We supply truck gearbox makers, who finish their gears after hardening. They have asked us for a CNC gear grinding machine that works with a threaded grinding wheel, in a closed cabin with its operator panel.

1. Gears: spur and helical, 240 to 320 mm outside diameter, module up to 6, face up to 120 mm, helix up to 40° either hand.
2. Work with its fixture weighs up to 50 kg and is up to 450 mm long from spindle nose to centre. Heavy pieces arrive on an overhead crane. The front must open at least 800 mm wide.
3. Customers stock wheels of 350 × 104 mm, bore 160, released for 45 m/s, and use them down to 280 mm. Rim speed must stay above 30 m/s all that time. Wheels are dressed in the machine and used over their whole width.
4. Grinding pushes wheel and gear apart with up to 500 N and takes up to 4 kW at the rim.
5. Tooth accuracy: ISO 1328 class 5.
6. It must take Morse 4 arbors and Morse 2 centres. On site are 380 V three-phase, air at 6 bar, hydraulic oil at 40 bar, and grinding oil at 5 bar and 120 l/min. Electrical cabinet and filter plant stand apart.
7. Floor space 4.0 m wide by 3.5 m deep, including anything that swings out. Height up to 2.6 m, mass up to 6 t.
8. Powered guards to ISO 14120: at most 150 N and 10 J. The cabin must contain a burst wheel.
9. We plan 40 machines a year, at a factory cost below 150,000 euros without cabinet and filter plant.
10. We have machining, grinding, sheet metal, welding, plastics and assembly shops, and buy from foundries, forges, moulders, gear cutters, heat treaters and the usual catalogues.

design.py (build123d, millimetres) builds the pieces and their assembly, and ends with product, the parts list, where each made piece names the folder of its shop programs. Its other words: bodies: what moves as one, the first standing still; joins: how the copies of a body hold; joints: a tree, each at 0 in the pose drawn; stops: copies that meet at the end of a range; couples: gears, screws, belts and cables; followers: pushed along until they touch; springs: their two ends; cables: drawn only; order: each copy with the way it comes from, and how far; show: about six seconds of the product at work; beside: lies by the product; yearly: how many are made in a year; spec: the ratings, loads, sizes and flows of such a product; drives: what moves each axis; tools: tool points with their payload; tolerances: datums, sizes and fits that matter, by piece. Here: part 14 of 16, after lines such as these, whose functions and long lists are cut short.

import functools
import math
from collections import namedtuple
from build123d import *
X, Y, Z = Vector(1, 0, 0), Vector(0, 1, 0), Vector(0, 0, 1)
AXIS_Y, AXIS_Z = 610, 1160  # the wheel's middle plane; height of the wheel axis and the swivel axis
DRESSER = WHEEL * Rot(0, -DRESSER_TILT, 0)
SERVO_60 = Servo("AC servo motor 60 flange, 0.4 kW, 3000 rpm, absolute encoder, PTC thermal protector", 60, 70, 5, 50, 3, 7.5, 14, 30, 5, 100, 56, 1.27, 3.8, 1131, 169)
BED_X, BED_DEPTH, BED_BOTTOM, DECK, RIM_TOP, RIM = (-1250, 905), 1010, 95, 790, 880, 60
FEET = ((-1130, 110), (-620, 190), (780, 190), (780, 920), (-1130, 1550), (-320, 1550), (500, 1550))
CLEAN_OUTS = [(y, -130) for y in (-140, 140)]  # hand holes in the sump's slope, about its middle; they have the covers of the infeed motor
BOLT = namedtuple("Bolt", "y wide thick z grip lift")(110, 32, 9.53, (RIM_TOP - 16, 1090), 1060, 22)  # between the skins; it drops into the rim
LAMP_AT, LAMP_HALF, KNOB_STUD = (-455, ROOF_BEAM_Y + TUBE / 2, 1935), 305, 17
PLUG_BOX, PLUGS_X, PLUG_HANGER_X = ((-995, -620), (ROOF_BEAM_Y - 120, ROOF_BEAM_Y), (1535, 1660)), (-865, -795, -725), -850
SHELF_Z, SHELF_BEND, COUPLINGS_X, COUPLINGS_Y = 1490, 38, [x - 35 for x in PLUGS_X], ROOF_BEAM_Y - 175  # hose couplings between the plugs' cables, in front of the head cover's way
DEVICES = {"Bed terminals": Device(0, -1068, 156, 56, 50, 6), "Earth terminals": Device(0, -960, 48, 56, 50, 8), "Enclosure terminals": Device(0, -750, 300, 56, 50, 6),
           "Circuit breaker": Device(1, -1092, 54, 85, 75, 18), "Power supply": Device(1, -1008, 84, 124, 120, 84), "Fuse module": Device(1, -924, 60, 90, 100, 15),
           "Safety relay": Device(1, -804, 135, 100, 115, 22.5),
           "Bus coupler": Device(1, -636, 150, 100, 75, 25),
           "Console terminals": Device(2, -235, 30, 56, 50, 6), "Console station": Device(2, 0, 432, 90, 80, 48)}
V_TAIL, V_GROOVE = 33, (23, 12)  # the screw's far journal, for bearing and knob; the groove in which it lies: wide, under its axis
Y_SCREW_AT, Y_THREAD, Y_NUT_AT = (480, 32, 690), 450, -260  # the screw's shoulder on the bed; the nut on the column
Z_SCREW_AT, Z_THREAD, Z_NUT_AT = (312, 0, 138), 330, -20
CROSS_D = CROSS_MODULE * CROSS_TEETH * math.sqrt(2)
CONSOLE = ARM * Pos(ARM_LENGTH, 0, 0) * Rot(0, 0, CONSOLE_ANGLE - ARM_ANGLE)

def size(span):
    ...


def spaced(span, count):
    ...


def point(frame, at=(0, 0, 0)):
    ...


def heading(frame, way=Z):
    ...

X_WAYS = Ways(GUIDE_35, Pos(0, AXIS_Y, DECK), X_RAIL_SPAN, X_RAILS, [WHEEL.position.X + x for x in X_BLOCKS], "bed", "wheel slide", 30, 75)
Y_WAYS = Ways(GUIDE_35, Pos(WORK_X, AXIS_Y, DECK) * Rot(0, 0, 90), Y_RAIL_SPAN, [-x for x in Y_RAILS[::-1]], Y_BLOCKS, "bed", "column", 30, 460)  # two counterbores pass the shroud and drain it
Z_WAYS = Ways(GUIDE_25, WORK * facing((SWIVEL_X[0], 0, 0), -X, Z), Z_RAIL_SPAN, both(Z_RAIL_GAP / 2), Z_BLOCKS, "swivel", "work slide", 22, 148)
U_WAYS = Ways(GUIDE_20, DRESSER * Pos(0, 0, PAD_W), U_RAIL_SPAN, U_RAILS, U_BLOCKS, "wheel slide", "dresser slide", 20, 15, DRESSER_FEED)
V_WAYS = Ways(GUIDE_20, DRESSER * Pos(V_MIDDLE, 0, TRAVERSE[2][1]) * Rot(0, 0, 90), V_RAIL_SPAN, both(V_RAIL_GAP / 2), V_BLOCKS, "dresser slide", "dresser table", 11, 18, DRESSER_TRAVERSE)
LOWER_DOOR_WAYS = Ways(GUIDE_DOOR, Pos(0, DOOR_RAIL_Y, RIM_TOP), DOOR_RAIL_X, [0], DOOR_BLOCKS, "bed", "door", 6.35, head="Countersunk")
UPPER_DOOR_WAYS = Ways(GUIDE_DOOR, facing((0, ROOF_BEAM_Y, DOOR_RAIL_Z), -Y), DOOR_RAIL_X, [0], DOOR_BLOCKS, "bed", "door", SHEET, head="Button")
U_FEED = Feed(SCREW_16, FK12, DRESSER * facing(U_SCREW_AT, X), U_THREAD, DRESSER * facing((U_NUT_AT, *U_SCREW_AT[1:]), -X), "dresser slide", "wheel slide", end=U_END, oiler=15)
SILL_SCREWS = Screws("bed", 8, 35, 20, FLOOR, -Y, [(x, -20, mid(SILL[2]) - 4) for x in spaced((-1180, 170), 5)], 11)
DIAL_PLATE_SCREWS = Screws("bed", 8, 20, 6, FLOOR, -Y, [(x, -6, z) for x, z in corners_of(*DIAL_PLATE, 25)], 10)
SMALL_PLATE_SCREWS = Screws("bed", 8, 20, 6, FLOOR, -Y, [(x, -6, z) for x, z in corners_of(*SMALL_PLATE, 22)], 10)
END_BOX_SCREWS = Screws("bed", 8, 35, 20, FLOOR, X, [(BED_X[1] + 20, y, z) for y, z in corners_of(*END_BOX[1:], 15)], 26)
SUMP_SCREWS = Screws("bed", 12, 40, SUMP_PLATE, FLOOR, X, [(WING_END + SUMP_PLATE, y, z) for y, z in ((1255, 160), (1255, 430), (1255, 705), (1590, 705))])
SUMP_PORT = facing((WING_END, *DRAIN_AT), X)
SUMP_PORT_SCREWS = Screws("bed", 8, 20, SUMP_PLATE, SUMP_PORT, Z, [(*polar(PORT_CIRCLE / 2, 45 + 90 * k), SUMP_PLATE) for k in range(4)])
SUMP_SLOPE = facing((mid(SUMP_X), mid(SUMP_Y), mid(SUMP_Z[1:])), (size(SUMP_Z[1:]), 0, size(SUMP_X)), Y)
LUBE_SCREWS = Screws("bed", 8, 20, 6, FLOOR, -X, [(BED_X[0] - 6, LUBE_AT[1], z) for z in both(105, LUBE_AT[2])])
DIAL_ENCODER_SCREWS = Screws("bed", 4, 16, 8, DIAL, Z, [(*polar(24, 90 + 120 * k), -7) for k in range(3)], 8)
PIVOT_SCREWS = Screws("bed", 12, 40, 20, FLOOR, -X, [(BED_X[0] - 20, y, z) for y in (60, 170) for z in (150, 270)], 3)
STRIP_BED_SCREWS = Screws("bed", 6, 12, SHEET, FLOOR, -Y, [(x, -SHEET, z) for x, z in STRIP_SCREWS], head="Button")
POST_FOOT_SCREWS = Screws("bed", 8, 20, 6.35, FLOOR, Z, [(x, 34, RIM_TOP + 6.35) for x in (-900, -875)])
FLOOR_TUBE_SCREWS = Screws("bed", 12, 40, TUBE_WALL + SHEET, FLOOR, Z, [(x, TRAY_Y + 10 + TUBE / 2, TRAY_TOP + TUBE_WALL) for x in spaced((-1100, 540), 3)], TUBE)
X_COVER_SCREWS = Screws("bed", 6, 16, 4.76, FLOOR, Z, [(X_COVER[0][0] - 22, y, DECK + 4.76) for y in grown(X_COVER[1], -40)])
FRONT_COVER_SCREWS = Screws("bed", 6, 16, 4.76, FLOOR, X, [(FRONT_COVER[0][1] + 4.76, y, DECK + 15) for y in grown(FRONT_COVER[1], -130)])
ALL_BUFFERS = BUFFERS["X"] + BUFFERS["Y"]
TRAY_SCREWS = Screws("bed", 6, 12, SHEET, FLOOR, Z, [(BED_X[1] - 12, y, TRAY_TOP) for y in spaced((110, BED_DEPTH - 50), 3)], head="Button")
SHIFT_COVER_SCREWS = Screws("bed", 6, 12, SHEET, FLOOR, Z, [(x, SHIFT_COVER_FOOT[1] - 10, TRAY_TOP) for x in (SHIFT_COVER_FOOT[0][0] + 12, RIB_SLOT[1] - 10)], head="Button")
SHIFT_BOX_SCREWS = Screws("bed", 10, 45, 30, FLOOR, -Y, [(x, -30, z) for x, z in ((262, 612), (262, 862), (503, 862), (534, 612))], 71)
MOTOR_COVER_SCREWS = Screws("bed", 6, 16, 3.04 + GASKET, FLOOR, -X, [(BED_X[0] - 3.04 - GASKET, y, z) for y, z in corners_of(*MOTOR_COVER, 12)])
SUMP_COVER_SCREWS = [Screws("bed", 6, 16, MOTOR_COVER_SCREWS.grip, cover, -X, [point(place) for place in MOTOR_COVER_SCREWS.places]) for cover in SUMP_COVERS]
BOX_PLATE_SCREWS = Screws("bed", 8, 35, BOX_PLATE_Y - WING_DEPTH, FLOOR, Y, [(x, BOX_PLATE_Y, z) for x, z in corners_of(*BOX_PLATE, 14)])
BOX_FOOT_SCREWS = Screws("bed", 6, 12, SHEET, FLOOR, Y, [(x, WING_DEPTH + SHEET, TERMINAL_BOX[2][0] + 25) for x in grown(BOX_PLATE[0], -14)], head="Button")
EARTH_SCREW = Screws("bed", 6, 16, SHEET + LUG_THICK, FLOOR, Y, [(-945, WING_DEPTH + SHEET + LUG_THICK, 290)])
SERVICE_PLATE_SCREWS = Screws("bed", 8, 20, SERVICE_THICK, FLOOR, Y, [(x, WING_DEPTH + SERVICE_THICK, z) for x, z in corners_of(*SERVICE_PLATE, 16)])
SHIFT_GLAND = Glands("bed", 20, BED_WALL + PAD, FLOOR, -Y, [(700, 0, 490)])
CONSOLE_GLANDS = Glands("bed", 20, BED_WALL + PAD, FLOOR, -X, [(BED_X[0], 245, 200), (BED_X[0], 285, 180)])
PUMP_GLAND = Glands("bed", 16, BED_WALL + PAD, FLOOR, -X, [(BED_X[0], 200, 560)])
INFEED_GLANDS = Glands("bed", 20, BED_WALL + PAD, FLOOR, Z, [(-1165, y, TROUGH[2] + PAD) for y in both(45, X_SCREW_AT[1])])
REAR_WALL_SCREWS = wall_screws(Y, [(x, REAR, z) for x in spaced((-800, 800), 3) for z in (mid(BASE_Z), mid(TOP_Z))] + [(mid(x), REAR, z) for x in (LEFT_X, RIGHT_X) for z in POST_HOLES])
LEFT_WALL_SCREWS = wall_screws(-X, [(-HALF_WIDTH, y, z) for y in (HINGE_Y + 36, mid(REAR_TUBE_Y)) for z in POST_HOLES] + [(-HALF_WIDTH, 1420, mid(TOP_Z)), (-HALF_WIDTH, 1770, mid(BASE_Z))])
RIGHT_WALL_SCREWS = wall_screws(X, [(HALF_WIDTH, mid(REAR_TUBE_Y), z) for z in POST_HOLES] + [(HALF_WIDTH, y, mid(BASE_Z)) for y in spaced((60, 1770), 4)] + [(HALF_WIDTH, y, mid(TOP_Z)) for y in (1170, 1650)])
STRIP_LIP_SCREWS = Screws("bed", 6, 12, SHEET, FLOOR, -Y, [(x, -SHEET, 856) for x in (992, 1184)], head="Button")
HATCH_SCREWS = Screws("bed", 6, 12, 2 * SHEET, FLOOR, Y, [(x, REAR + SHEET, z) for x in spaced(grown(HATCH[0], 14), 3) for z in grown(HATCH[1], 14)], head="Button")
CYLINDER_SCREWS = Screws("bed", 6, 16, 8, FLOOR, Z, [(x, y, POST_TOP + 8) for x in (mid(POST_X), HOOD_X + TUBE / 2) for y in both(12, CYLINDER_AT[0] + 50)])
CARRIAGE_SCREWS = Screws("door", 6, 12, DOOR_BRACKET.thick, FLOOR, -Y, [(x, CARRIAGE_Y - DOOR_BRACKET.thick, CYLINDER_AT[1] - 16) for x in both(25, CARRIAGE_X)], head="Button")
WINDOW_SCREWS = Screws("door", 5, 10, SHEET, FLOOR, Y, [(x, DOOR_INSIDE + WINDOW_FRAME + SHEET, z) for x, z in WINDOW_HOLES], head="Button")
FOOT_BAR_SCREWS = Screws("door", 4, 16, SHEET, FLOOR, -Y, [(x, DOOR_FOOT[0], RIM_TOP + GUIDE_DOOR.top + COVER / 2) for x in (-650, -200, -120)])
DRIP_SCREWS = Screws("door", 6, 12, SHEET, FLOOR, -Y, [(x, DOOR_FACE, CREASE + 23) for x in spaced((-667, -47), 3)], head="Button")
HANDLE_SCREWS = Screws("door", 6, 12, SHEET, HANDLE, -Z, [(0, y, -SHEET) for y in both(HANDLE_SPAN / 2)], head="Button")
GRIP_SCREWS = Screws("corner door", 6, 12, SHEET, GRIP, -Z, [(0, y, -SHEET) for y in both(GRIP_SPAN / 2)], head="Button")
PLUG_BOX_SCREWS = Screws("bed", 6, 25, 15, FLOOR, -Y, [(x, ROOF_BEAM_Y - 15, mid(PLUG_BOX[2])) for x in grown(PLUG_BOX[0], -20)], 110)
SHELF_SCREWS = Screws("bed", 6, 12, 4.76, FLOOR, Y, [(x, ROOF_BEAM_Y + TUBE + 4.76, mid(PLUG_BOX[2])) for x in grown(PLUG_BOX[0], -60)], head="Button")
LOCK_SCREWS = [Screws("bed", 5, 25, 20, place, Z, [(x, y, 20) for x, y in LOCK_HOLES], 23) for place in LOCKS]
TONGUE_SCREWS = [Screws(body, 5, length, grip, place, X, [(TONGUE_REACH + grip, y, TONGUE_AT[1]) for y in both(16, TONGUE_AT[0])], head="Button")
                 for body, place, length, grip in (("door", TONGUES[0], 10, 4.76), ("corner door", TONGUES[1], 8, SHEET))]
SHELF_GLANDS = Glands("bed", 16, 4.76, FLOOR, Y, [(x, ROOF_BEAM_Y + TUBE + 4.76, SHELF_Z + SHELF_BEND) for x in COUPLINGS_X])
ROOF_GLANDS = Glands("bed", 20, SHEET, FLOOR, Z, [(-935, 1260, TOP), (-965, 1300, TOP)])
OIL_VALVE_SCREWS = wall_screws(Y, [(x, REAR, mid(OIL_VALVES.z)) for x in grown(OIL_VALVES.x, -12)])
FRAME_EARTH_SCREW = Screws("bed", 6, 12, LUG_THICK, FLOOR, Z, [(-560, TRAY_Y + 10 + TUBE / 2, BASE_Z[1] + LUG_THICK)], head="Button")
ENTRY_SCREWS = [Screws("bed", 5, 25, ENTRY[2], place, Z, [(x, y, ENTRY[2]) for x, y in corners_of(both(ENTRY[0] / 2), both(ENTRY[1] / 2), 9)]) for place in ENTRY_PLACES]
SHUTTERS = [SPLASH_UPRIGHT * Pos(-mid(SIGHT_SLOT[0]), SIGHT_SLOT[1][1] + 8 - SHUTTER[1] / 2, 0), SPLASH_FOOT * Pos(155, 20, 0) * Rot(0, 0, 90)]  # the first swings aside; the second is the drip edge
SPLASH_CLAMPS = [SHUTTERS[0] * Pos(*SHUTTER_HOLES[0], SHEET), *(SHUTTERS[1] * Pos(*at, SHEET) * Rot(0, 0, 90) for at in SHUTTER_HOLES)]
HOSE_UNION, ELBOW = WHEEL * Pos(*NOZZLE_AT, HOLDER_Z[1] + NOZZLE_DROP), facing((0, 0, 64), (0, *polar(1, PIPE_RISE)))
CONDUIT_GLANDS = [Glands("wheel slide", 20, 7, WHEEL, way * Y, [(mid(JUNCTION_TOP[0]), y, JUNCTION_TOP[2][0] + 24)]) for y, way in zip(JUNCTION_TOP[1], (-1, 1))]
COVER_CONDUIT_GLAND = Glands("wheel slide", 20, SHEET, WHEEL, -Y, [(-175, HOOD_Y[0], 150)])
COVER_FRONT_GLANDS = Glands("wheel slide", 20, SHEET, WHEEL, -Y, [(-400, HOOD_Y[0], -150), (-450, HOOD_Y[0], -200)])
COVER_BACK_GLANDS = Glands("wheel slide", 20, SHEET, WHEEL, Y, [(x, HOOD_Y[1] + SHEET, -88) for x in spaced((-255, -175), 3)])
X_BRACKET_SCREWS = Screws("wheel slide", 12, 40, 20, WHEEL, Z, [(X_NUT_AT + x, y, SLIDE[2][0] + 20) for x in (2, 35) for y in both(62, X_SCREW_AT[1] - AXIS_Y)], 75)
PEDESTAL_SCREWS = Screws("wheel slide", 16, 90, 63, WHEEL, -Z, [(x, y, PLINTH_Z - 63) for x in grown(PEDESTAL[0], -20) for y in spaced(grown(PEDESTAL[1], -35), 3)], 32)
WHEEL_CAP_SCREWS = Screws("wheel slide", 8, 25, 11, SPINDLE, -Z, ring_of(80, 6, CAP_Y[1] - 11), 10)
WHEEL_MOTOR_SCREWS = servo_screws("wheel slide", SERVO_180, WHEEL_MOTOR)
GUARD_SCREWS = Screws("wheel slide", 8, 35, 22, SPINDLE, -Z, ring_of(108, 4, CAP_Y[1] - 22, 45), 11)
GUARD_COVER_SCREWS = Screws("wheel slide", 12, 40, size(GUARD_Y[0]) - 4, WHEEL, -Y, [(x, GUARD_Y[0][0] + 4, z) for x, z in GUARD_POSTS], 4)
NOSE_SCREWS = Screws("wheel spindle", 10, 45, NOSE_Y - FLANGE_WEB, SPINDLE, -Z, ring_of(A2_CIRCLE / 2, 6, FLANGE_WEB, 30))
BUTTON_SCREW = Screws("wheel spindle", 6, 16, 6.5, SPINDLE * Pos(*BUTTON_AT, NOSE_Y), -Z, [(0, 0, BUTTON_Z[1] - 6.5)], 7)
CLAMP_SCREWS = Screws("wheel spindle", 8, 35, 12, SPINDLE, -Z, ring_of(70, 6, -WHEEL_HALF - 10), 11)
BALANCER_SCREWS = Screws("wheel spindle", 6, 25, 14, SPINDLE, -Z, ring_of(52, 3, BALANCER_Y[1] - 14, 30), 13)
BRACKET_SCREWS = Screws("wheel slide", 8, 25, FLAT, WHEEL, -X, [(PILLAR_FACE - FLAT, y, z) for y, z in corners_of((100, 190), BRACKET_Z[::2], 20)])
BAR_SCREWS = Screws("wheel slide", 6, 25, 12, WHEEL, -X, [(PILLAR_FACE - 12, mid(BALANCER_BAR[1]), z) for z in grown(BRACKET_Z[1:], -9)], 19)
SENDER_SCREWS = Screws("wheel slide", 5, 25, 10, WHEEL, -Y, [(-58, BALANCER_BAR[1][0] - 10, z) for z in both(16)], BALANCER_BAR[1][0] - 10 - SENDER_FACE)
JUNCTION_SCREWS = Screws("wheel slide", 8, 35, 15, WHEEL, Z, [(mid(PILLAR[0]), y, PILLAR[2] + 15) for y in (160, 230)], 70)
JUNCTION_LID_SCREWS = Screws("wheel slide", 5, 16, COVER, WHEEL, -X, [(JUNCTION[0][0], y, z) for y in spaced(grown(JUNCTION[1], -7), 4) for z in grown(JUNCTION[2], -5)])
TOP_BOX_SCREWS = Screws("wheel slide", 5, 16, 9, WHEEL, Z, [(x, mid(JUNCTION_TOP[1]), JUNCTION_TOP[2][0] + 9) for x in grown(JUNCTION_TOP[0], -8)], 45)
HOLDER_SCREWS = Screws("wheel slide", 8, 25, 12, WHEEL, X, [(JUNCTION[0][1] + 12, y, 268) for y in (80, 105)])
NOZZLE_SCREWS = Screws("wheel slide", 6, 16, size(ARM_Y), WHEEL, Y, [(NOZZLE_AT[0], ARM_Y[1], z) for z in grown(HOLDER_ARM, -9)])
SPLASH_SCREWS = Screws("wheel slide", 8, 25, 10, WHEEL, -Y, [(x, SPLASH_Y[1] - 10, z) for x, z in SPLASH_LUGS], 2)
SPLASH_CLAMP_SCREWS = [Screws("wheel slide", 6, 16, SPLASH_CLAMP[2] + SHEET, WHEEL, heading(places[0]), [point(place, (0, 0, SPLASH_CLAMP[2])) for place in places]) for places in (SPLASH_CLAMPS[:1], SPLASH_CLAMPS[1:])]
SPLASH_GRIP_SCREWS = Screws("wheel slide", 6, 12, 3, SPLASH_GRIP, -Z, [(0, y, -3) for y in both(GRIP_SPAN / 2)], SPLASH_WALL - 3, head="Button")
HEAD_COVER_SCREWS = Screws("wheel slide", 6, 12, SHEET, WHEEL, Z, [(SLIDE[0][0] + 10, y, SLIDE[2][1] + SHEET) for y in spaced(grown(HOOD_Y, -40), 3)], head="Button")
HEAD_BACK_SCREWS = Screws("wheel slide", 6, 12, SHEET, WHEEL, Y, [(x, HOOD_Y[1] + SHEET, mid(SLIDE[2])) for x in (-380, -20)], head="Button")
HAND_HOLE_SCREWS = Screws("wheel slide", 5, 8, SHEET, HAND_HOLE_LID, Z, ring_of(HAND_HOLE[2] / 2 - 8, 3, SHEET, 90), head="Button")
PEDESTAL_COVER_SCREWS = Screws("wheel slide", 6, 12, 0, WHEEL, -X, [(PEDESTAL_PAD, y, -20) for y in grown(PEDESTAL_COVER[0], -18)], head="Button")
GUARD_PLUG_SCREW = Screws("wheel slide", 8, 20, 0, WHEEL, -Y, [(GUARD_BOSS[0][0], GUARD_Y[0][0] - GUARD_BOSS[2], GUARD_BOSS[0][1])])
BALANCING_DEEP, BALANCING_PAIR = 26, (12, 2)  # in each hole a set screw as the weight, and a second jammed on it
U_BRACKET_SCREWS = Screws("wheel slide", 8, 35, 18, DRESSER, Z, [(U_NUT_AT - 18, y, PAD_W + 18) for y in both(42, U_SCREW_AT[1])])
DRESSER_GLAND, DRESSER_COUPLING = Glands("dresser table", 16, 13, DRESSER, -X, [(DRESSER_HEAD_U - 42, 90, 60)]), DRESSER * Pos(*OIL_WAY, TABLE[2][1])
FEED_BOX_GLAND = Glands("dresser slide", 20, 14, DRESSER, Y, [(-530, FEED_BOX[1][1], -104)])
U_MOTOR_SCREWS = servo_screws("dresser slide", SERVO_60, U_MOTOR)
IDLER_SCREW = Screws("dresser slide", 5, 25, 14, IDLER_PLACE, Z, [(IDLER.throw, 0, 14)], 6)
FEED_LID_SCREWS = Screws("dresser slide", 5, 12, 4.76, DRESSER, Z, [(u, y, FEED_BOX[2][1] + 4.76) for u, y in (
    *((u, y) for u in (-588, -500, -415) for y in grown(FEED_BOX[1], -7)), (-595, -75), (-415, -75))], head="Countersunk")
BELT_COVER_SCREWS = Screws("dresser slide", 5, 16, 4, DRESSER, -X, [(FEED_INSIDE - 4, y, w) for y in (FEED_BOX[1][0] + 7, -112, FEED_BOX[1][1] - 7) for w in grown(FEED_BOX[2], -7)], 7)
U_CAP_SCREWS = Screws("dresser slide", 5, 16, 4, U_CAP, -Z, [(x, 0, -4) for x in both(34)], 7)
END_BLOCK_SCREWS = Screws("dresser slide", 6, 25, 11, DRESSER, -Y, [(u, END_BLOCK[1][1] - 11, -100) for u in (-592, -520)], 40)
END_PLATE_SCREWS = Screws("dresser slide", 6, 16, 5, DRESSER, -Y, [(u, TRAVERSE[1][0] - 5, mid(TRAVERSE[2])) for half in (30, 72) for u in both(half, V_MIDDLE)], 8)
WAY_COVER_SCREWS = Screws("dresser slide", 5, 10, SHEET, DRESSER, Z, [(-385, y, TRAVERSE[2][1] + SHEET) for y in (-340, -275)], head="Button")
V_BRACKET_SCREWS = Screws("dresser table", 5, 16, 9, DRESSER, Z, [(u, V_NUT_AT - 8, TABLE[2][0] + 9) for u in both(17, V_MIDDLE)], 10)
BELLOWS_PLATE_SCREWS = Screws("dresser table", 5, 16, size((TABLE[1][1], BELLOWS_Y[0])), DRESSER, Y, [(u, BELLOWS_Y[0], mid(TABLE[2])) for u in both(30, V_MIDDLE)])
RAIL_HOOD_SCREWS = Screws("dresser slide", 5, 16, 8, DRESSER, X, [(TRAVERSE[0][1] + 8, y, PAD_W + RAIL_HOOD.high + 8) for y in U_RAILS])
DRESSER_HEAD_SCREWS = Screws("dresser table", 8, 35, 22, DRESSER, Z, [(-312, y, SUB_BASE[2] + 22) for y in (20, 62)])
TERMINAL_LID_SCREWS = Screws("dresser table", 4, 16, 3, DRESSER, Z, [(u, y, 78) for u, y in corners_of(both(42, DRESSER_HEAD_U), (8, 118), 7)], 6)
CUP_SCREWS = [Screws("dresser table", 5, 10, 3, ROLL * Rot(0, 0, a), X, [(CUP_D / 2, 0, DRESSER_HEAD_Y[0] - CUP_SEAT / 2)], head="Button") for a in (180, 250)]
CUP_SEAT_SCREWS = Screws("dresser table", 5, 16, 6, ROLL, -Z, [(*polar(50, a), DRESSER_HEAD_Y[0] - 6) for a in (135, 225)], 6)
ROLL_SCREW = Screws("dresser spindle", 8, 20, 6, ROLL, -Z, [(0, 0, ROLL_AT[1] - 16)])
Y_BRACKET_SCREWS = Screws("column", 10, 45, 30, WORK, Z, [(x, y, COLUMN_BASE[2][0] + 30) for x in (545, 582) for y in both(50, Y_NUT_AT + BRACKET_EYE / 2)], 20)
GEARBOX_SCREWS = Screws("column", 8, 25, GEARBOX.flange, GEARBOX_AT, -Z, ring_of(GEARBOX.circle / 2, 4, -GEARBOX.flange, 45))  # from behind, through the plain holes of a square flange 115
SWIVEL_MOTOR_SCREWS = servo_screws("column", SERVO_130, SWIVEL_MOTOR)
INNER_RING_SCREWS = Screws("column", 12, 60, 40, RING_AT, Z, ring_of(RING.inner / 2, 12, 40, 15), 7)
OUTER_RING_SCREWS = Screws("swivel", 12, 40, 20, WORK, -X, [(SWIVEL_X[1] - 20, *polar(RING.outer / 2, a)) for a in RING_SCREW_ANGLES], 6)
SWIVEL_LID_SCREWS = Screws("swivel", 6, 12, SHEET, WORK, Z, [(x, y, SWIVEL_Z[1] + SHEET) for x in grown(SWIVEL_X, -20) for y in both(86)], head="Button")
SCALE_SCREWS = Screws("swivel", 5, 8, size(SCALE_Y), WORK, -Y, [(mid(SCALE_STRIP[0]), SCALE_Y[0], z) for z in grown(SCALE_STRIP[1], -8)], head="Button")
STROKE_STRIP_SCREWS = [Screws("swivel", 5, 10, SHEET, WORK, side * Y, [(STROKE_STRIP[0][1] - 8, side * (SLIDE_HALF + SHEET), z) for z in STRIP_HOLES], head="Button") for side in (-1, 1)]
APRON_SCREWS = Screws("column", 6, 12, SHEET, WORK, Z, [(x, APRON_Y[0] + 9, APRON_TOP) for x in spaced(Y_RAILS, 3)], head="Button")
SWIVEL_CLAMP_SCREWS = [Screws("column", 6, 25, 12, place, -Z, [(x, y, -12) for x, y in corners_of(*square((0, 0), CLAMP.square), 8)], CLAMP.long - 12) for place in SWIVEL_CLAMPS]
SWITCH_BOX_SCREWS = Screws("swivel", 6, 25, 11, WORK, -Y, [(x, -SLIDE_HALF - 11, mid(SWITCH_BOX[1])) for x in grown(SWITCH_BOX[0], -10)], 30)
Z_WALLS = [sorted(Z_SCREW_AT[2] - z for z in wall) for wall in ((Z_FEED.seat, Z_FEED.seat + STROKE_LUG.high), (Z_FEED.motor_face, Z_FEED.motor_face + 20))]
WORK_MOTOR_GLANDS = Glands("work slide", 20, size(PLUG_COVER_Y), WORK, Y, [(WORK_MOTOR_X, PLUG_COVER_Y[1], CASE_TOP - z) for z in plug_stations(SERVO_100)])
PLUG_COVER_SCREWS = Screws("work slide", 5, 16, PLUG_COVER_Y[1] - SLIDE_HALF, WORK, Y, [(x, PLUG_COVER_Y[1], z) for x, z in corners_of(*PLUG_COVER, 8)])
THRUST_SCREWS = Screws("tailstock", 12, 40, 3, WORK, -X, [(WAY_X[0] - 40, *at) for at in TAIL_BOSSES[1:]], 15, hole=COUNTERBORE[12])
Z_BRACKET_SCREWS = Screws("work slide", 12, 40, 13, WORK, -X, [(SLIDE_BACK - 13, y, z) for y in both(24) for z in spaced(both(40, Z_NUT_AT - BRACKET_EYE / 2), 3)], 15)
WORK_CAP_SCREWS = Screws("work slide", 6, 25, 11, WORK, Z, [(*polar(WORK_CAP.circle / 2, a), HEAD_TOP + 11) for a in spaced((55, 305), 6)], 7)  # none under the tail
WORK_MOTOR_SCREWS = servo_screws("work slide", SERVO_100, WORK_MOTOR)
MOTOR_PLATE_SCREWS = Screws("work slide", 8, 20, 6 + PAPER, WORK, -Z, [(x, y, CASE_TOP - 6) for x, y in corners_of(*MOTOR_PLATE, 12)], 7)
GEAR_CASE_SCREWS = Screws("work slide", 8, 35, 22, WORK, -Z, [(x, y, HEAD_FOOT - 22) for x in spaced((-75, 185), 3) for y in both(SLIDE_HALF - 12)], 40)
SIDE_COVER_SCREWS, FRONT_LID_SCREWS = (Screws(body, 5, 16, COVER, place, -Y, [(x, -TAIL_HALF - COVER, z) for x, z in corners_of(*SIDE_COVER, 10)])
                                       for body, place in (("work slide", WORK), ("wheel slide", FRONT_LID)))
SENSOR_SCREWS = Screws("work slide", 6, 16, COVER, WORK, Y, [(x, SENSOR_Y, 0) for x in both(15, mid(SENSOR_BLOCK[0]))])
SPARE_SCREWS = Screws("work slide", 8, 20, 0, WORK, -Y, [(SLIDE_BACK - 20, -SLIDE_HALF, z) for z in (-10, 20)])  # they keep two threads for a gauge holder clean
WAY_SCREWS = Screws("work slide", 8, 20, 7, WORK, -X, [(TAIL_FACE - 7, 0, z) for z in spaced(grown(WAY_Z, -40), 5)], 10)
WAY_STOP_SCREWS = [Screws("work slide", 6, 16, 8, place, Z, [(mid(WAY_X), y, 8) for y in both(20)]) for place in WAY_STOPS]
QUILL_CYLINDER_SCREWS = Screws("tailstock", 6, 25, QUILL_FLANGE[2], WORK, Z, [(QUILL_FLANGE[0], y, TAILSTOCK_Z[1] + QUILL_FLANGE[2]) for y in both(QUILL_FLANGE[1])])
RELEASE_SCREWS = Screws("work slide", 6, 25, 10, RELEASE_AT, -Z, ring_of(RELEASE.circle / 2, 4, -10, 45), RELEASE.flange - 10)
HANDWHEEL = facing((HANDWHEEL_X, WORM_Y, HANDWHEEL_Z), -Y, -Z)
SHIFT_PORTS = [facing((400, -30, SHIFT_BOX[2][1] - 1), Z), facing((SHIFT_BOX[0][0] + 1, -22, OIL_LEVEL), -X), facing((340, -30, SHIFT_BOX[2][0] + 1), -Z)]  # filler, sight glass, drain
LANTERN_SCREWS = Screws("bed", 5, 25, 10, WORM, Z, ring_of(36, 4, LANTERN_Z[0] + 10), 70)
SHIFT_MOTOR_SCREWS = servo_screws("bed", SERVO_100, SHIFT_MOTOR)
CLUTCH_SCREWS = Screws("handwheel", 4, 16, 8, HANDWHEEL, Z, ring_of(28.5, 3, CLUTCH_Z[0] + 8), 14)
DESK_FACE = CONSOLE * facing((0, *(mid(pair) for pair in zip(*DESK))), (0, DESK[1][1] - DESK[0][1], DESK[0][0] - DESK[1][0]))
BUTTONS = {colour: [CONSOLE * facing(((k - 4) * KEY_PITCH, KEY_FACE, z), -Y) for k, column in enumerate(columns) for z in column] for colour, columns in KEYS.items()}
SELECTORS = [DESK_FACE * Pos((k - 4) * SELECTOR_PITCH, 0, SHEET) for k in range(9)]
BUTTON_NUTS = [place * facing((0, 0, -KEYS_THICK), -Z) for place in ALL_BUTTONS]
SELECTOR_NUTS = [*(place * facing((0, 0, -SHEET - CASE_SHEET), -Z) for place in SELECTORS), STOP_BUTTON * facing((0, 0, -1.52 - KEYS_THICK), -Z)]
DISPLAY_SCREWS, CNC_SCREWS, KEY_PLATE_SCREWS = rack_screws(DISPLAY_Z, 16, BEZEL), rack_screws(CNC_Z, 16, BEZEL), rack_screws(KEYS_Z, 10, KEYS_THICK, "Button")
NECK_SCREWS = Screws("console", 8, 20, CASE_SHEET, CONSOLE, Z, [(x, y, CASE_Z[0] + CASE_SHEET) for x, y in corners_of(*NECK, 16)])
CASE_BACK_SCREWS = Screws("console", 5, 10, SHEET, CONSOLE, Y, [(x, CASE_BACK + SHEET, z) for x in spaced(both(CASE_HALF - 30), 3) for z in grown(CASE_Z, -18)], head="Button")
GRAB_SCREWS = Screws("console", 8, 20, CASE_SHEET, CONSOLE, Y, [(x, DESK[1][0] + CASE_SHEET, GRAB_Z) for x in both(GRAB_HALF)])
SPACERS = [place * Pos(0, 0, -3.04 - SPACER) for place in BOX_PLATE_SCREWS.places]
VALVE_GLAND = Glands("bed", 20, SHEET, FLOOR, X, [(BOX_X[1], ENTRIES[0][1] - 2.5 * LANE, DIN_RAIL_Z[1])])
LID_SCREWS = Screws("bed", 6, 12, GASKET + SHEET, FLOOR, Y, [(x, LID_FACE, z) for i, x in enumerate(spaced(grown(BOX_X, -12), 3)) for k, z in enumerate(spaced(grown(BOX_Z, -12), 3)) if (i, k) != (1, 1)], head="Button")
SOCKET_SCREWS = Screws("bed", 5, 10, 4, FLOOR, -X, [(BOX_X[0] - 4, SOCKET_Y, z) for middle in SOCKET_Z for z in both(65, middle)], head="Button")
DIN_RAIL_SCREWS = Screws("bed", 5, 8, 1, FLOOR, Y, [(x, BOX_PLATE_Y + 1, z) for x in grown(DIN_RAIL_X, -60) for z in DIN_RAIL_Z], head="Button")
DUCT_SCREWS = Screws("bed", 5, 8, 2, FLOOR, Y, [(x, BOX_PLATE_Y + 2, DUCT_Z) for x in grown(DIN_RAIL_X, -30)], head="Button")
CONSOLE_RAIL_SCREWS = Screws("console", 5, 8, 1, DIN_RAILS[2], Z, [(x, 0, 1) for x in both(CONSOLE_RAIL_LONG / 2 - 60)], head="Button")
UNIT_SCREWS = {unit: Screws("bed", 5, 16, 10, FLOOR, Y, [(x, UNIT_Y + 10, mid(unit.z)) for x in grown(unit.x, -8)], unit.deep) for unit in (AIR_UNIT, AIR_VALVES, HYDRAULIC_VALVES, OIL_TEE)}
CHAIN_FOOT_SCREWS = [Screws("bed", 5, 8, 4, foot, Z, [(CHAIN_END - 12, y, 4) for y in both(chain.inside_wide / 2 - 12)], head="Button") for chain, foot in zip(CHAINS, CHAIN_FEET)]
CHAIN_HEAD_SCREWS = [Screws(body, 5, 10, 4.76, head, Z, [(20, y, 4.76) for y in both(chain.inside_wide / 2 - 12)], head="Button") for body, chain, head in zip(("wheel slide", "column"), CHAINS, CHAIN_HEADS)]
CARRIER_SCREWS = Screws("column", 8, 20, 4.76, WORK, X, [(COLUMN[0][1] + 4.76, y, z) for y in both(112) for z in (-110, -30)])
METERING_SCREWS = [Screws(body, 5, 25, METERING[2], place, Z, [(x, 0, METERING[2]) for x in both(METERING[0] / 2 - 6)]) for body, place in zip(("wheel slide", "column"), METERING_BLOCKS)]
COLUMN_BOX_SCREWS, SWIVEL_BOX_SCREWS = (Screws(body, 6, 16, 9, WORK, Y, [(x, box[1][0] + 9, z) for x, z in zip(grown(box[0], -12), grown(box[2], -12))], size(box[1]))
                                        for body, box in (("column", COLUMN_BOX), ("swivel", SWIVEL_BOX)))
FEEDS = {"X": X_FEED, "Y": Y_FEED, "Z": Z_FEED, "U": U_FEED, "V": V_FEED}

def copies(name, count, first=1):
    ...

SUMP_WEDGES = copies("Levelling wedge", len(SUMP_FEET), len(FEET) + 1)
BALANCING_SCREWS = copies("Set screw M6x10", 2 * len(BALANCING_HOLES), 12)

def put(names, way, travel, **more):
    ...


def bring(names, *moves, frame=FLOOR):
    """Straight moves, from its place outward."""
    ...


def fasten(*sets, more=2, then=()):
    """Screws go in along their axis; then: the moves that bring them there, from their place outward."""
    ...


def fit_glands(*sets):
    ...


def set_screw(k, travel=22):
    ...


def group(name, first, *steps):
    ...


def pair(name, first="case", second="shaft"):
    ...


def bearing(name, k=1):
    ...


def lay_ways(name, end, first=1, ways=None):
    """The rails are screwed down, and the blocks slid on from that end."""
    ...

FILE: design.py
def fit_feed(axis, out, room, wall=2, door=None):
    """The support, then the screw with its nut and bracket, the lock nut, the coupling; out leads away from the carrier, door out of the motor's room."""
    feed = FEEDS[axis]
    along, away = Vector(heading(feed.frame)), Vector(out) * room
    steps = [bring([f"{axis} support", f"{axis} support bearing"], along * (feed.seat - 2), away), *fasten(feed.support_screws, more=feed.support.sink + 2, then=[away]),
             group(f"{axis} feed", pair(axis, "screw", "nut"), put(f"{axis} nut bracket", along, feed.thread + V_TAIL), *fasten(feed.nut_screws)),
             bring(f"@{axis} feed", along * (feed.journal + feed.end + wall), away), bring(f"{axis} lock nut", -along * (feed.journal + feed.end - feed.support.inner + 2), away)]
    if feed.motor:
        steps += [bring(f"{axis} coupling", -along * (feed.coupling.long + feed.motor.reach), away), bring(pair(f"{axis} motor"), -along * (feed.motor.reach + 3), door or away), *fasten(feed.motor_screws, then=[away], more=feed.motor.long)]
    return steps


U_WAY, W_WAY = Vector(heading(DRESSER, X)), Vector(heading(DRESSER))
BED_STEPS = [
    {"put": copies("Levelling wedge", len(FEET)) + SUMP_WEDGES}, put("Bed", Z, 100), put("Conduit elbow", Z, 120), *(put(f"Buffer-{k + 1}", heading(place), 40) for k, place in enumerate(ALL_BUFFERS)),
    group("sump", "Sump back", put("Sump shell", X, 10), put("Sump end", -Y, 10), put("Sump end-2", Y, 10), put("Sump outlet", -X, 10)),
    put("O-ring-1", X, 10), put("@sump", X, 30), *fasten(SUMP_SCREWS),
    *fasten(SUMP_PORT_SCREWS, then=[Vector(point(SUMP_SLOPE, (*CLEAN_OUTS[0], -70))) - Vector(point(SUMP_PORT, (0, 0, 20))), 150 * Vector(heading(SUMP_SLOPE))]),
    *(put(copies(name, 2, 2), heading(SUMP_SLOPE), 10) for name in ("Motor cover gasket", "Motor cover")), *fasten(*SUMP_COVER_SCREWS),
    group("frame", "Rear tray", put("Side tray", -Y, 20), put(["Right base tube", "Left base tube"], Z, 60), put(["Floor cross tube", "Rear cross tube-1", "Tray lip"], Z, 100),
          put(["X chain way", "Y chain way", *copies("Floor duct", 2), *copies("Entry plinth", 2)], Z, 60), put("Sump outlet-2", -Z, 10),
          put(copies("Rear post", 2), Z, 20), put(["Right top tube", "Left top tube"], Z, 20), put("Hinge post", -Z, 20), bring("Riser", 20 * X, 1400 * Z), put(["Rear cross tube-2", "Roof beam"], Z, 60),
          put("Plug box hanger", -Z, 20), put("Plug box arm", -Z, 20), put("Door head tube", -Y, 20), put("Door post", -Y, 20), put("Door post slant", -Z, 20), put("Door post foot", -Z, 20),
          put("Rear roof", Z, 20), put("Left roof", Z, 60), put(copies("Lamp hanger", 2), -Z, 20), put(["Corner door stop", *copies("Hinge pin half", 2)], -X, 20), put("Lock plate", Y, 20),
          put("Door seal", X, 20), *fit_glands(ROOF_GLANDS)),
    put("@frame", Z, 120), put("Earth lug-2", Z, 10), *fasten(FLOOR_TUBE_SCREWS, TRAY_SCREWS, POST_FOOT_SCREWS, FRAME_EARTH_SCREW), *fit_glands(SHIFT_GLAND, CONSOLE_GLANDS, PUMP_GLAND),
    put("Y drag chain", Z, 20), *fasten(CHAIN_FOOT_SCREWS[1]), *lay_ways("X", 1),
]
WORK_STEPS = [
    *lay_ways("Y", -1), put("Y screw seal", -Y, 60), *fit_feed("Y", Z, 300, RIM - Y_SCREW_AT[1] + 2),
    group("column", "Column", group("swivel gearbox", ["Gearbox housing", "Gearbox output", "Gearbox input"], put("Swivel pinion", -X, 60), set_screw(10), put(pair("Swivel motor"), X, 70), *fasten(SWIVEL_MOTOR_SCREWS)),
          put("@swivel gearbox", X, 70), *(bring(name, 30 * X, 3 * (place.position.Y - AXIS_Y) * Y) for name, place in zip(GEARBOX_SCREWS.names, GEARBOX_SCREWS.places))),
    put("@column", Z, 1400), *fasten(Y_WAYS.block_screws, Y_BRACKET_SCREWS), put("Shift way cover", Z, 120), *fasten(SHIFT_COVER_SCREWS, more=100),
    *(put([f"Clamp cylinder-{k}", f"Clamp piston-{k}"], X, 50) for k in (1, 2)), *fasten(*SWIVEL_CLAMP_SCREWS),
    bring(pair("Slewing", "inner ring", "outer ring"), -60 * X, 1400 * Z), *fasten(INNER_RING_SCREWS, more=40),
    bring("Swivel", -30 * X, 1500 * Z), *fasten(OUTER_RING_SCREWS, more=160), *lay_ways("Z", 1), *fit_feed("Z", -X, 200, Z_SCREW_AT[2] - Z_WALLS[0][0] + 2),
    *(bring(f"Buffer-{k}", 40 * way, -100 * X) for k, way in ((5, Z), (6, -Z))),
    put("Swivel lid", Z, 20), put("Stroke switch box", -Y, 40), *fasten(SWIVEL_LID_SCREWS, SWITCH_BOX_SCREWS),
    *(put(pair("Stroke encoder", f"case-{k}", f"shaft-{k}"), -Y, 25) for k in (1, 2)), put("Stroke dial", -Y, 25), set_screw(19), put("Traverse knob-2", -Y, 25), set_screw(20),
    put(["Column box", "Swivel box", "Metering block-2"], Y, 20), *fasten(COLUMN_BOX_SCREWS, SWIVEL_BOX_SCREWS, METERING_SCREWS[1]), put("Column apron", Z, 70), *fasten(APRON_SCREWS),
    group("shift chain carrier", "Y chain carrier", put("Y chain end", -Z, 10), *fasten(CHAIN_HEAD_SCREWS[1])), bring("@shift chain carrier", 60 * Z, 40 * X), *fasten(CARRIER_SCREWS),
    group("work head", "Work slide",
          group("work spindle", "Work spindle", *(put(bearing("Work upper", k), -Z, 280) for k in (1, 2)), put("Lock nut M70", -Z, 240), put("Encoder ring", -Z, 180),
                *(put(bearing("Work lower", k), -Z, 160) for k in (1, 2)), put("Lock nut M60-2", -Z, 120)),
          bring("@work spindle", 230 * Z, -10 * X, 55 * Z, -200 * X), bring("O-ring-2", 90 * Z, -200 * X),
          group("work cap", "Work bearing cap", put("Nose seal", Z, 15)), bring("@work cap", 90 * Z, -200 * X), *fasten(WORK_CAP_SCREWS, more=80),
          put("Drive gear key", Y, 10), put(copies("Dowel 6x20", 2), -Z, 15), group("seal carrier", "Seal carrier", put("Hub seal", -Z, 15)), put("@seal carrier", -Z, 120), put("Gear case gasket", -Z, 110),
          group("work drive", "Work motor plate", put(pair("Work motor"), Z, 60), *fasten(WORK_MOTOR_SCREWS), put("Drive pinion", -Z, 40), set_screw(9)),
          put("@work drive", -Z, 160), *fasten(MOTOR_PLATE_SCREWS),
          group("drive gear", "Drive gear", put("Slip liner", Z, 35), put("Damping ring", Z, 35)), put("@drive gear", -Z, 105), put("Lock nut M50", -Z, 65),
          group("gear case", "Gear case", put(copies("Brake spring", 2), Z, 130), put(copies("Brake pad", 2), Z, 90),
                put("Shaft seal", -Z, 60), put("Screw plug-1", Y, 15), put("Screw plug-2", -Z, 15), put("Sight glass", -Y, 15)),
          put("@gear case", -Z, 110), *fasten(GEAR_CASE_SCREWS), put("Breather", X, 12),
          group("plug cover", "Plug cover", *fit_glands(WORK_MOTOR_GLANDS)), put("Plug cover gasket", Y, 10), put("@plug cover", Y, 15), *fasten(PLUG_COVER_SCREWS), put("Encoder head", Y, 120), put("Encoder nut", Y, 25),
          put("Sensor bracket", Y, 10), *fasten(SENSOR_SCREWS), put("Tooth sensor", Y, 135),
          bring("Splash cone", 80 * Z, -300 * Y), put("Drawbar", -Z, 290), put("Disc springs", -Z, 90), put("Drawbar nut", -Z, 40),
          put(pair("Release", "cylinder", "piston"), -Z, 25), *fasten(RELEASE_SCREWS)),
    bring("@work head", -20 * X, 1600 * Z), *fasten(Z_WAYS.block_screws), *fasten(Z_BRACKET_SCREWS, more=100, then=[-300 * Y]),
    put("Side cover", -Y, 20), put("Tailstock way", -X, 20), *fasten(SIDE_COVER_SCREWS, SPARE_SCREWS, WAY_SCREWS),
    put("Stroke strip-1", -Y, 10), put("Stroke strip-2", Y, 10), put("Stroke scale", -Y, 10), *fasten(SCALE_SCREWS, STROKE_STRIP_SCREWS[1]), *fasten(STROKE_STRIP_SCREWS[0], more=110, then=[1300 * Z]),
    put("Way stop-1", -X, 40), *fasten(WAY_STOP_SCREWS[0]),
    group("arbor", "Arbor", put("Lock nut M50-2", -Z, 125), put("Collet", Z, 90), put("Pull rod", -Z, 270), put("Collet pin", -Y, 40)), bring("@arbor", 125 * Z, -250 * Y),
    group("tailstock", "Tailstock", put("Quill", -Z, 130), set_screw(21), set_screw(22), put(["Quill cylinder", "Quill piston"], Z, 80), *fasten(QUILL_CYLINDER_SCREWS), put(pair("Live centre", "body", "point"), -Z, 70)),
    put("@tailstock", Z, 630), put("Tailstock knob", -X, 70), *fasten(THRUST_SCREWS), put("Way stop-2", Z, 20), *fasten(WAY_STOP_SCREWS[1]),
]
SHIFT_STEPS = [
    put("Key 5x5x18-1", -Z, 10), put("Worm wheel", -Y, 45), set_screw(11),
    group("shift gear", "Shift box", put("Worm plug", -X, 15), *(put(name, heading(port), 15) for name, port in zip(("Breather-2", "Sight glass-2", "Screw plug-3"), SHIFT_PORTS)),
          group("worm", "Worm shaft", put("Helical gear-1", -X, 90), put(bearing("Sealed", 4), -X, 12), put(bearing("Worm right"), X, 45)), put("@worm", X, 330),
          group("lantern", "Lantern", put("Worm seal", -X, 12)), put("@lantern", X, 40), *fasten(LANTERN_SCREWS),
          put("Y coupling", X, 100), put(pair("Y motor"), X, 60), *fasten(SHIFT_MOTOR_SCREWS)),
    put("Shift box gasket", -Y, 100), bring("@shift gear", 6 * Z, -100 * Y), *fasten(SHIFT_BOX_SCREWS), put(copies("Shift box dowel", 2), -Y, 110),
    group("handwheel", "Handwheel", put("Handwheel scale", Y, 15), set_screw(8), put(["Handwheel grip", "Knurled screw"], -Y, 35), put("Handwheel spring", -Y, 40), put("Handwheel bush", -Y, 85),
          put(bearing("Sealed", 2), Y, 12), put(bearing("Sealed", 3), -Y, 25), group("handwheel shaft", "Handwheel shaft", put("Helical gear-2", Y, 15)), put("@handwheel shaft", Y, 90),
          put("Circlip 12", -Y, 20), bring("Dowel 6x20-3", 20 * Y, 20 * Z, frame=HANDWHEEL)),
    put("@handwheel", -Y, 70, lead=math.pi * CROSS_D, at=point(HANDWHEEL)), put("Handwheel washer", -Y, 20), *fasten(CLUTCH_SCREWS), put("Hood plug-4", -Y, 10),
]
WHEEL_STEPS = [
    *fit_feed("X", Z, 250, door=-300 * X), *fit_glands(INFEED_GLANDS), put("Front bellows end", Z, 250), *fasten(FRONT_COVER_SCREWS, then=[250 * Z]), put("Front bellows", Z, 250),
    group("wheel head", "Wheel head", *fasten(PEDESTAL_COVER_SCREWS),
          group("wheel spindle", "Wheel spindle", put("Drive button", -Y, 12), *fasten(BUTTON_SCREW), put("Wheel bearing cap", Y, 440), set_screw(6), put("Air ring", Y, 15),
                put(bearing("Wheel front", 1), Y, 420), put(["Inner spacer", "Outer spacer"], Y, 400), put(bearing("Wheel front", 2), Y, 380), put("Lock nut M80", Y, 380),
                *(put(bearing("Wheel rear", k), Y, 120) for k in (1, 2)), put("Lock nut M60-1", Y, 90)),
          put("@wheel spindle", -Y, 420), *fasten(WHEEL_CAP_SCREWS), put("Wheel coupling", Y, 150), put(pair("Wheel motor"), Y, 85), *fasten(WHEEL_MOTOR_SCREWS),
          group("wheel slide", "Wheel slide", put(copies("Pedestal dowel", 2), Z, 20)),
          put("@wheel slide", -Z, 50), *fasten(PEDESTAL_SCREWS), put("Metering block-1", Y, 20), *fasten(METERING_SCREWS[0])),
    bring("@wheel head", 100 * Z, 1800 * Y), *fasten(X_WAYS.block_screws, X_BRACKET_SCREWS), put("Contact sensor", -X, 15),
    *lay_ways("U", -1), put("U nut bracket", W_WAY, 30), *fasten(U_BRACKET_SCREWS), put("Dresser slide", W_WAY, 120), *fasten(U_WAYS.block_screws),
    put(["U support", "U support bearing"], -U_WAY, 80), *fasten(U_FEED.support_screws), put(pair("U", "screw", "nut"), U_WAY, 280), *fasten(U_FEED.nut_screws, more=70),
    put("U lock nut", -U_WAY, 95), put("Feed box plug", U_WAY, 10), bring(pair("U motor"), 33 * U_WAY, 120 * W_WAY), *fasten(U_MOTOR_SCREWS, more=SERVO_60.long, then=[120 * W_WAY]),
    put(["U screw pulley", "U motor pulley"], -U_WAY, 85), put(pair("Idler", "hub", "roller"), -U_WAY, 85), *fasten(IDLER_SCREW, more=60), {"put": ["U belt-1"], "in_place": "wound"},
    group("belt cover", "Belt cover", put("Feed box cap", -U_WAY, 10), *fasten(U_CAP_SCREWS)), put("@belt cover", -U_WAY, 65), *fasten(BELT_COVER_SCREWS),
    put("Dresser scale ring", -U_WAY, 55), set_screw(2, 45), put("Dresser handwheel", -U_WAY, 35),
    put("Feed box lid", W_WAY, 20), put("Feed box end", -Y, 20), *fasten(FEED_LID_SCREWS, END_BLOCK_SCREWS), *fit_glands(FEED_BOX_GLAND),
    *lay_ways("V", -1), *fit_feed("V", W_WAY, 110),
    put("Dresser table", W_WAY, 30), set_screw(7), *fasten(V_WAYS.block_screws, V_BRACKET_SCREWS),
    put("Bellows plate", W_WAY, 80), *fasten(BELLOWS_PLATE_SCREWS), put("Bellows", W_WAY, 80), put("Way cover", W_WAY, 60), *fasten(WAY_COVER_SCREWS),
    put(bearing("Sealed"), -Y, 35), put("Traverse end plate", -Y, 35), *fasten(END_PLATE_SCREWS), put("Traverse knob", -Y, 22), set_screw(18),
    *(bring(f"Rail hood-{k}", 105 * X, -700 * Y, frame=DRESSER) for k in (2, 1)), *fasten(RAIL_HOOD_SCREWS),
    put("Wheel guard", -Y, 200), *fasten(GUARD_SCREWS), put("Wheel flange", -Y, 170), *fasten(NOSE_SCREWS),
    put("Grinding wheel", -Y, 130),
    group("clamp ring", "Wheel clamp ring", *(set_screw(12 + k, BALANCING_DEEP) for k in range(len(BALANCING_SCREWS)))),
    put("@clamp ring", -Y, 30), *fasten(CLAMP_SCREWS), put("Balancer", -Y, 55), *fasten(BALANCER_SCREWS), put("Guard cover", -Y, 40), *fasten(GUARD_PLUG_SCREW, GUARD_COVER_SCREWS),
    group("splash plate", "Splash plate", put("Corner door grip-2", -X, 10), *fasten(SPLASH_GRIP_SCREWS),
          *(put(f"Splash {name}-{k + 1}", heading(place), 10) for name, places in (("shutter", SHUTTERS), ("clamp", SPLASH_CLAMPS)) for k, place in enumerate(places)), *fasten(*SPLASH_CLAMP_SCREWS)),
    put("@splash plate", -Y, 30), *fasten(SPLASH_SCREWS, more=10, then=[-60 * X, 400 * Z]),
    group("dresser head", "Dresser head", put(pair("Dresser motor"), -Y, 150), put(copies("Set screw M6x10", 2, 4), -U_WAY, 12),
          put("Cup seat", -Y, 40), *fasten(CUP_SEAT_SCREWS), put("Dressing roll", -Y, 25), put("Roll washer", -Y, 10),
          *fasten(ROLL_SCREW), put("Roll cup", -Y, 60), *fasten(*CUP_SCREWS), put("Terminal lid", W_WAY, 10), *fasten(TERMINAL_LID_SCREWS)),
    put("@dresser head", W_WAY, 150), *fasten(DRESSER_HEAD_SCREWS, more=130), *fit_glands(DRESSER_GLAND), put("Hose coupling-5", W_WAY, 120), put("Oil pipe", W_WAY, 120),
    bring("Infeed bellows end", 50 * Z, 20 * X, 30 * Z, 80 * X, 100 * Z), *fasten(X_COVER_SCREWS, more=120), put("Infeed bellows", Z, 100), put("Hose coupling-4", -X, 40),
    group("head cover", "Head cover", put("Head cover front", -Y, 10), put("Head cover back", Y, 10), put("X chain carrier", Y, 10), put("X chain end", -Z, 10), *fasten(CHAIN_HEAD_SCREWS[0]),
          put(["Gutter", "Hand hole lid", "Side cover-2", *copies("Hood plug", 2, 2)], -Y, 12), *fasten(HAND_HOLE_SCREWS, FRONT_LID_SCREWS), *fit_glands(COVER_CONDUIT_GLAND, COVER_FRONT_GLANDS, COVER_BACK_GLANDS)),

    bring("@head cover", 70 * Z, 1200 * Y), *fasten(HEAD_COVER_SCREWS, HEAD_BACK_SCREWS), bring("X drag chain", -55 * X, 320 * Z), *fasten(CHAIN_FOOT_SCREWS[0], more=100, then=[500 * Y]),
    group("balancer bracket", "Balancer bracket", put(copies("Dowel 6x20", 2, 4), -X, 15)), put("@balancer bracket", -X, 15), *fasten(BRACKET_SCREWS),
    group("balancer arm", "Balancer link", put("Balancer bar", X, 10), *fasten(BAR_SCREWS), put("Balancer sender", -Y, 30), *fasten(SENDER_SCREWS), put("Knurled screw-2", Z, 38)),
    bring("@balancer arm", -10 * X, -100 * Y), put("Balancer knob", -X, 35),
    put("Junction box", Z, 30), *fasten(JUNCTION_SCREWS), put("Junction lid", -X, 10), put("Cable hood", Z, 10), *fasten(JUNCTION_LID_SCREWS, TOP_BOX_SCREWS),
    *fit_glands(*CONDUIT_GLANDS),
    group("nozzle", "Nozzle holder", put("Nozzle pipe", Z, 125), group("nozzle body", "Nozzle", put("Nozzle lip", X, 10)), put("@nozzle body", -Z, 20),
          set_screw(3), put("Nozzle arm", Y, 20), *fasten(NOZZLE_SCREWS), put("Hose union", heading(HOSE_UNION), 25)), put("@nozzle", Z, 250), *fasten(HOLDER_SCREWS, more=90),
]
ENCLOSURE_STEPS = [
    put(["Lamp tube", *copies("Lamp end", 2)], -Z, 80), bring("Left lamp knob", -(KNOB_STUD + 1) * X, -100 * Y), put("Right lamp knob", X, KNOB_STUD + 9), put(["Plug box", *copies("Plug hood", len(PLUGS_X))], -Y, 20), *fasten(PLUG_BOX_SCREWS),
    put("Coupling shelf", Y, 180), *fasten(SHELF_SCREWS), put(copies("Hose coupling", len(COUPLINGS_X)), -Z, 20), *fit_glands(SHELF_GLANDS),
    group("rear wall", "Rear wall", put("Extraction collar", Y, 10), put(copies("Hatch bar", 2), -Y, 10), put("Oil valves", -Y, 45), *fasten(OIL_VALVE_SCREWS)),
    put("@rear wall", Y, 130), put("Rear hatch", Y, 20), put("Left wall", -X, 20), *fasten(REAR_WALL_SCREWS, HATCH_SCREWS, LEFT_WALL_SCREWS),
    group("corner door", "Corner door side", put("Corner door lining", X, 50), put("Corner door front", -Y, 90), put(copies("Hinge socket half", 2), -X, 10),
          put("Corner door grip", -Y, 10), *fasten(GRIP_SCREWS), put("Corner door bolt", -Z, size(BOLT.z)), put("Dial grip-2", -X, 15)),
    put("Roof wiper-2", -Y, 20), put("Door interlock-2", -Z, 60), *fasten(LOCK_SCREWS[1]), put("Interlock tongue-2", -X, 40), bring("@corner door", 42 * Z, -1050 * Y), *fasten(TONGUE_SCREWS[1]),
    *lay_ways("Door", 1), *lay_ways("Door", 1, 2, UPPER_DOOR_WAYS),
    group("door", "Door", put("Door stile", -Y, 10), put("Door stile slant", -X, 30), put(["Louvre baffle", "Window frame", "Door foot bar", "Drip bar"], Y, 20), put("Door bracket", Z, 10), *fasten(DRIP_SCREWS, FOOT_BAR_SCREWS),
          put("Window gasket-1", Y, 20), put("Window pane", Y, 20), put("Window gasket-2", Y, 20), put("Window retainer", Y, 10), *fasten(WINDOW_SCREWS), put("Door handle", -Y, 10), *fasten(HANDLE_SCREWS),
          put("Tongue lug", Y, 10)),
    put("@door", -Y, 1300), *fasten(LOWER_DOOR_WAYS.block_screws, UPPER_DOOR_WAYS.block_screws),
    put("Interlock tongue-1", Y, 40), *fasten(TONGUE_SCREWS[0]), bring("Door interlock-1", -35 * X, 60 * Y), *fasten(LOCK_SCREWS[0]),
    group("hood", "Hood", put("Right wall", X, 10), put("Roof trim", Z, 10), put("Hood trim", -Y, 10), put("Hood trim slant", -X, 60), put("Door wiper", Y, 10), put("Roof wiper", -Z, 10),
          put(["Hood plug", "Hood peg"], -Y, 12)),
    put("@hood", X, 1000), *fasten(RIGHT_WALL_SCREWS, STRIP_BED_SCREWS, STRIP_LIP_SCREWS),
    bring(["Door cylinder", "Door cylinder carriage"], 50 * Y, 100 * Z), *fasten(CYLINDER_SCREWS, CARRIAGE_SCREWS),
    put(["Sill", "Small plate"], -Y, 20), put("End cover", X, 20), *fasten(SILL_SCREWS, SMALL_PLATE_SCREWS, END_BOX_SCREWS),
    group("dial", "Dial plate", put(pair("Dial encoder"), Y, 50), *fasten(DIAL_ENCODER_SCREWS), put("Dial ring", -Y, 35), set_screw(1, 50), put("Dial wheel", -Y, 25), put("Dial grip", -Y, 15)),
    put("@dial", -Y, 55), *fasten(DIAL_PLATE_SCREWS),
    put(["Lubrication pump", "Lubrication tank"], -X, 20), *fasten(LUBE_SCREWS), put("Motor cover gasket", -X, 10), put("Motor cover", -X, 10), *fasten(MOTOR_COVER_SCREWS),
]
SERVICE_STEPS = [
    group("terminal box", "Terminal box", put("Socket wall", -X, 10), put("Gland wall", X, 10), put("Terminal box frame", Y, 10),
          put(["Mains socket", "Motor socket", "Signal socket"], -X, 25), *fasten(SOCKET_SCREWS), *fit_glands(VALVE_GLAND)),
    put("@terminal box", Y, 410), put("Earth lug-1", Y, 230), *fasten(BOX_FOOT_SCREWS, EARTH_SCREW, more=10, then=[100 * Z, 400 * Y]), put(copies("Spacer", len(SPACERS)), Y, 230),
    group("mounting plate", "Mounting plate", put(["Wiring duct", *copies("DIN rail", 2)], Y, 10), *fasten(DIN_RAIL_SCREWS, DUCT_SCREWS), put([name for name, device in DEVICES.items() if device.rail < 2], Y, 70)),
    put("@mounting plate", Y, 230), *fasten(BOX_PLATE_SCREWS), bring(copies("Cable entry", 2), 100 * Z, 400 * Y), *fasten(*ENTRY_SCREWS, more=60, then=[400 * Y]),
    put("Terminal box gasket", Y, 10), put("Terminal box lid", Y, 10), *fasten(LID_SCREWS),
    group("service plate", "Service plate", put(["Air unit", "Air valves", "Hydraulic valves", "Lubrication tee"], Y, 10), *fasten(*UNIT_SCREWS.values())), put("@service plate", Y, 410), *fasten(SERVICE_PLATE_SCREWS),
]
OUTWARD, DESK_WAY = Vector(heading(CONSOLE, -Y)), Vector(heading(DESK_FACE))
CONSOLE_STEPS = [
    group("pivot", "Pivot bracket", put("Pivot pin", Z, 130), put("Stop pin-1", Z, 20)), put("@pivot", -X, 30), *fasten(PIVOT_SCREWS),
    group("arm", "Arm tube", put(["Inner hub", "Outer hub"], Z, 150), put("Pivot bush-1", -Z, 140), put("Pivot bush-2", Z, 140)), put("@arm", Z, 180), put("Pivot washer-1", Z, 30), put("Lock nut M60-3", Z, 25),
    group("neck", "Console neck", put("Console pin", Z, 250), put("Stop pin-2", -Z, 20)), put("@neck", Z, 200), put("Pivot washer-2", -Z, 30), put("Lock nut M60-4", -Z, 25),
    group("console", "Console shell", put("Console side-1", heading(CONSOLE, -X), 10), put("Console side-2", heading(CONSOLE, X), 10), put("Grab bar", OUTWARD, 10), *fasten(GRAB_SCREWS),
          put("Selector strip", DESK_WAY, 10), put(copies("Selector", len(SELECTORS)), DESK_WAY, 50), bring(copies("Ring nut M22", len(SELECTORS)), -45 * DESK_WAY, -300 * OUTWARD),
          put(["Position display", "Control panel", "Panel keys", "Key plate"], OUTWARD, 115), *fasten(DISPLAY_SCREWS, CNC_SCREWS, KEY_PLATE_SCREWS),
          put(["Stop label", *(name for colour, places in BUTTONS.items() for name in copies(f"{colour} button", len(places)))], OUTWARD, 35), put("Emergency stop", OUTWARD, 50),
          put([*copies("Ring nut M16", len(BUTTON_NUTS)), f"Ring nut M22-{len(SELECTOR_NUTS)}"], -OUTWARD, 45)),
    put("@console", Z, 30), *fasten(NECK_SCREWS),
    group("console bar", "Console bar", put("Console DIN rail", OUTWARD, 10), *fasten(CONSOLE_RAIL_SCREWS), put(["Console terminals", "Console station"], OUTWARD, 10)), put("@console bar", -OUTWARD, 120),
    put("Console back", -OUTWARD, 10), *fasten(CASE_BACK_SCREWS), put("Pendant", Z, 70),
]


def cable(d, finish, *through):
    """Each station: the body, its frame, the point and the way."""
    return {"d": d, "finish": finish, "through": [[body, point(frame, at), heading(frame, Vector(way).normalized())] for body, frame, at, way in through]}


def coil(centre, bend, angles, r, turns):
    """The stations of a coiled lead that lies on the floor along an arc."""
    places = [centre * Rot(0, 0, angle) * Pos(bend, 0, 0) * Rot(0, 120 * k, 0) for k, angle in enumerate(spaced(angles, 3 * turns + 1))]
    return [("bed", place, (r, 0, 0), (0, -0.12, -1)) for place in places]


def end_of(body, place, out=0, way=1):
    """A station on the axis of a gland or coupling: the line leaves it (1) or arrives (-1)."""
    return (body, place, (0, 0, out), way * Z)
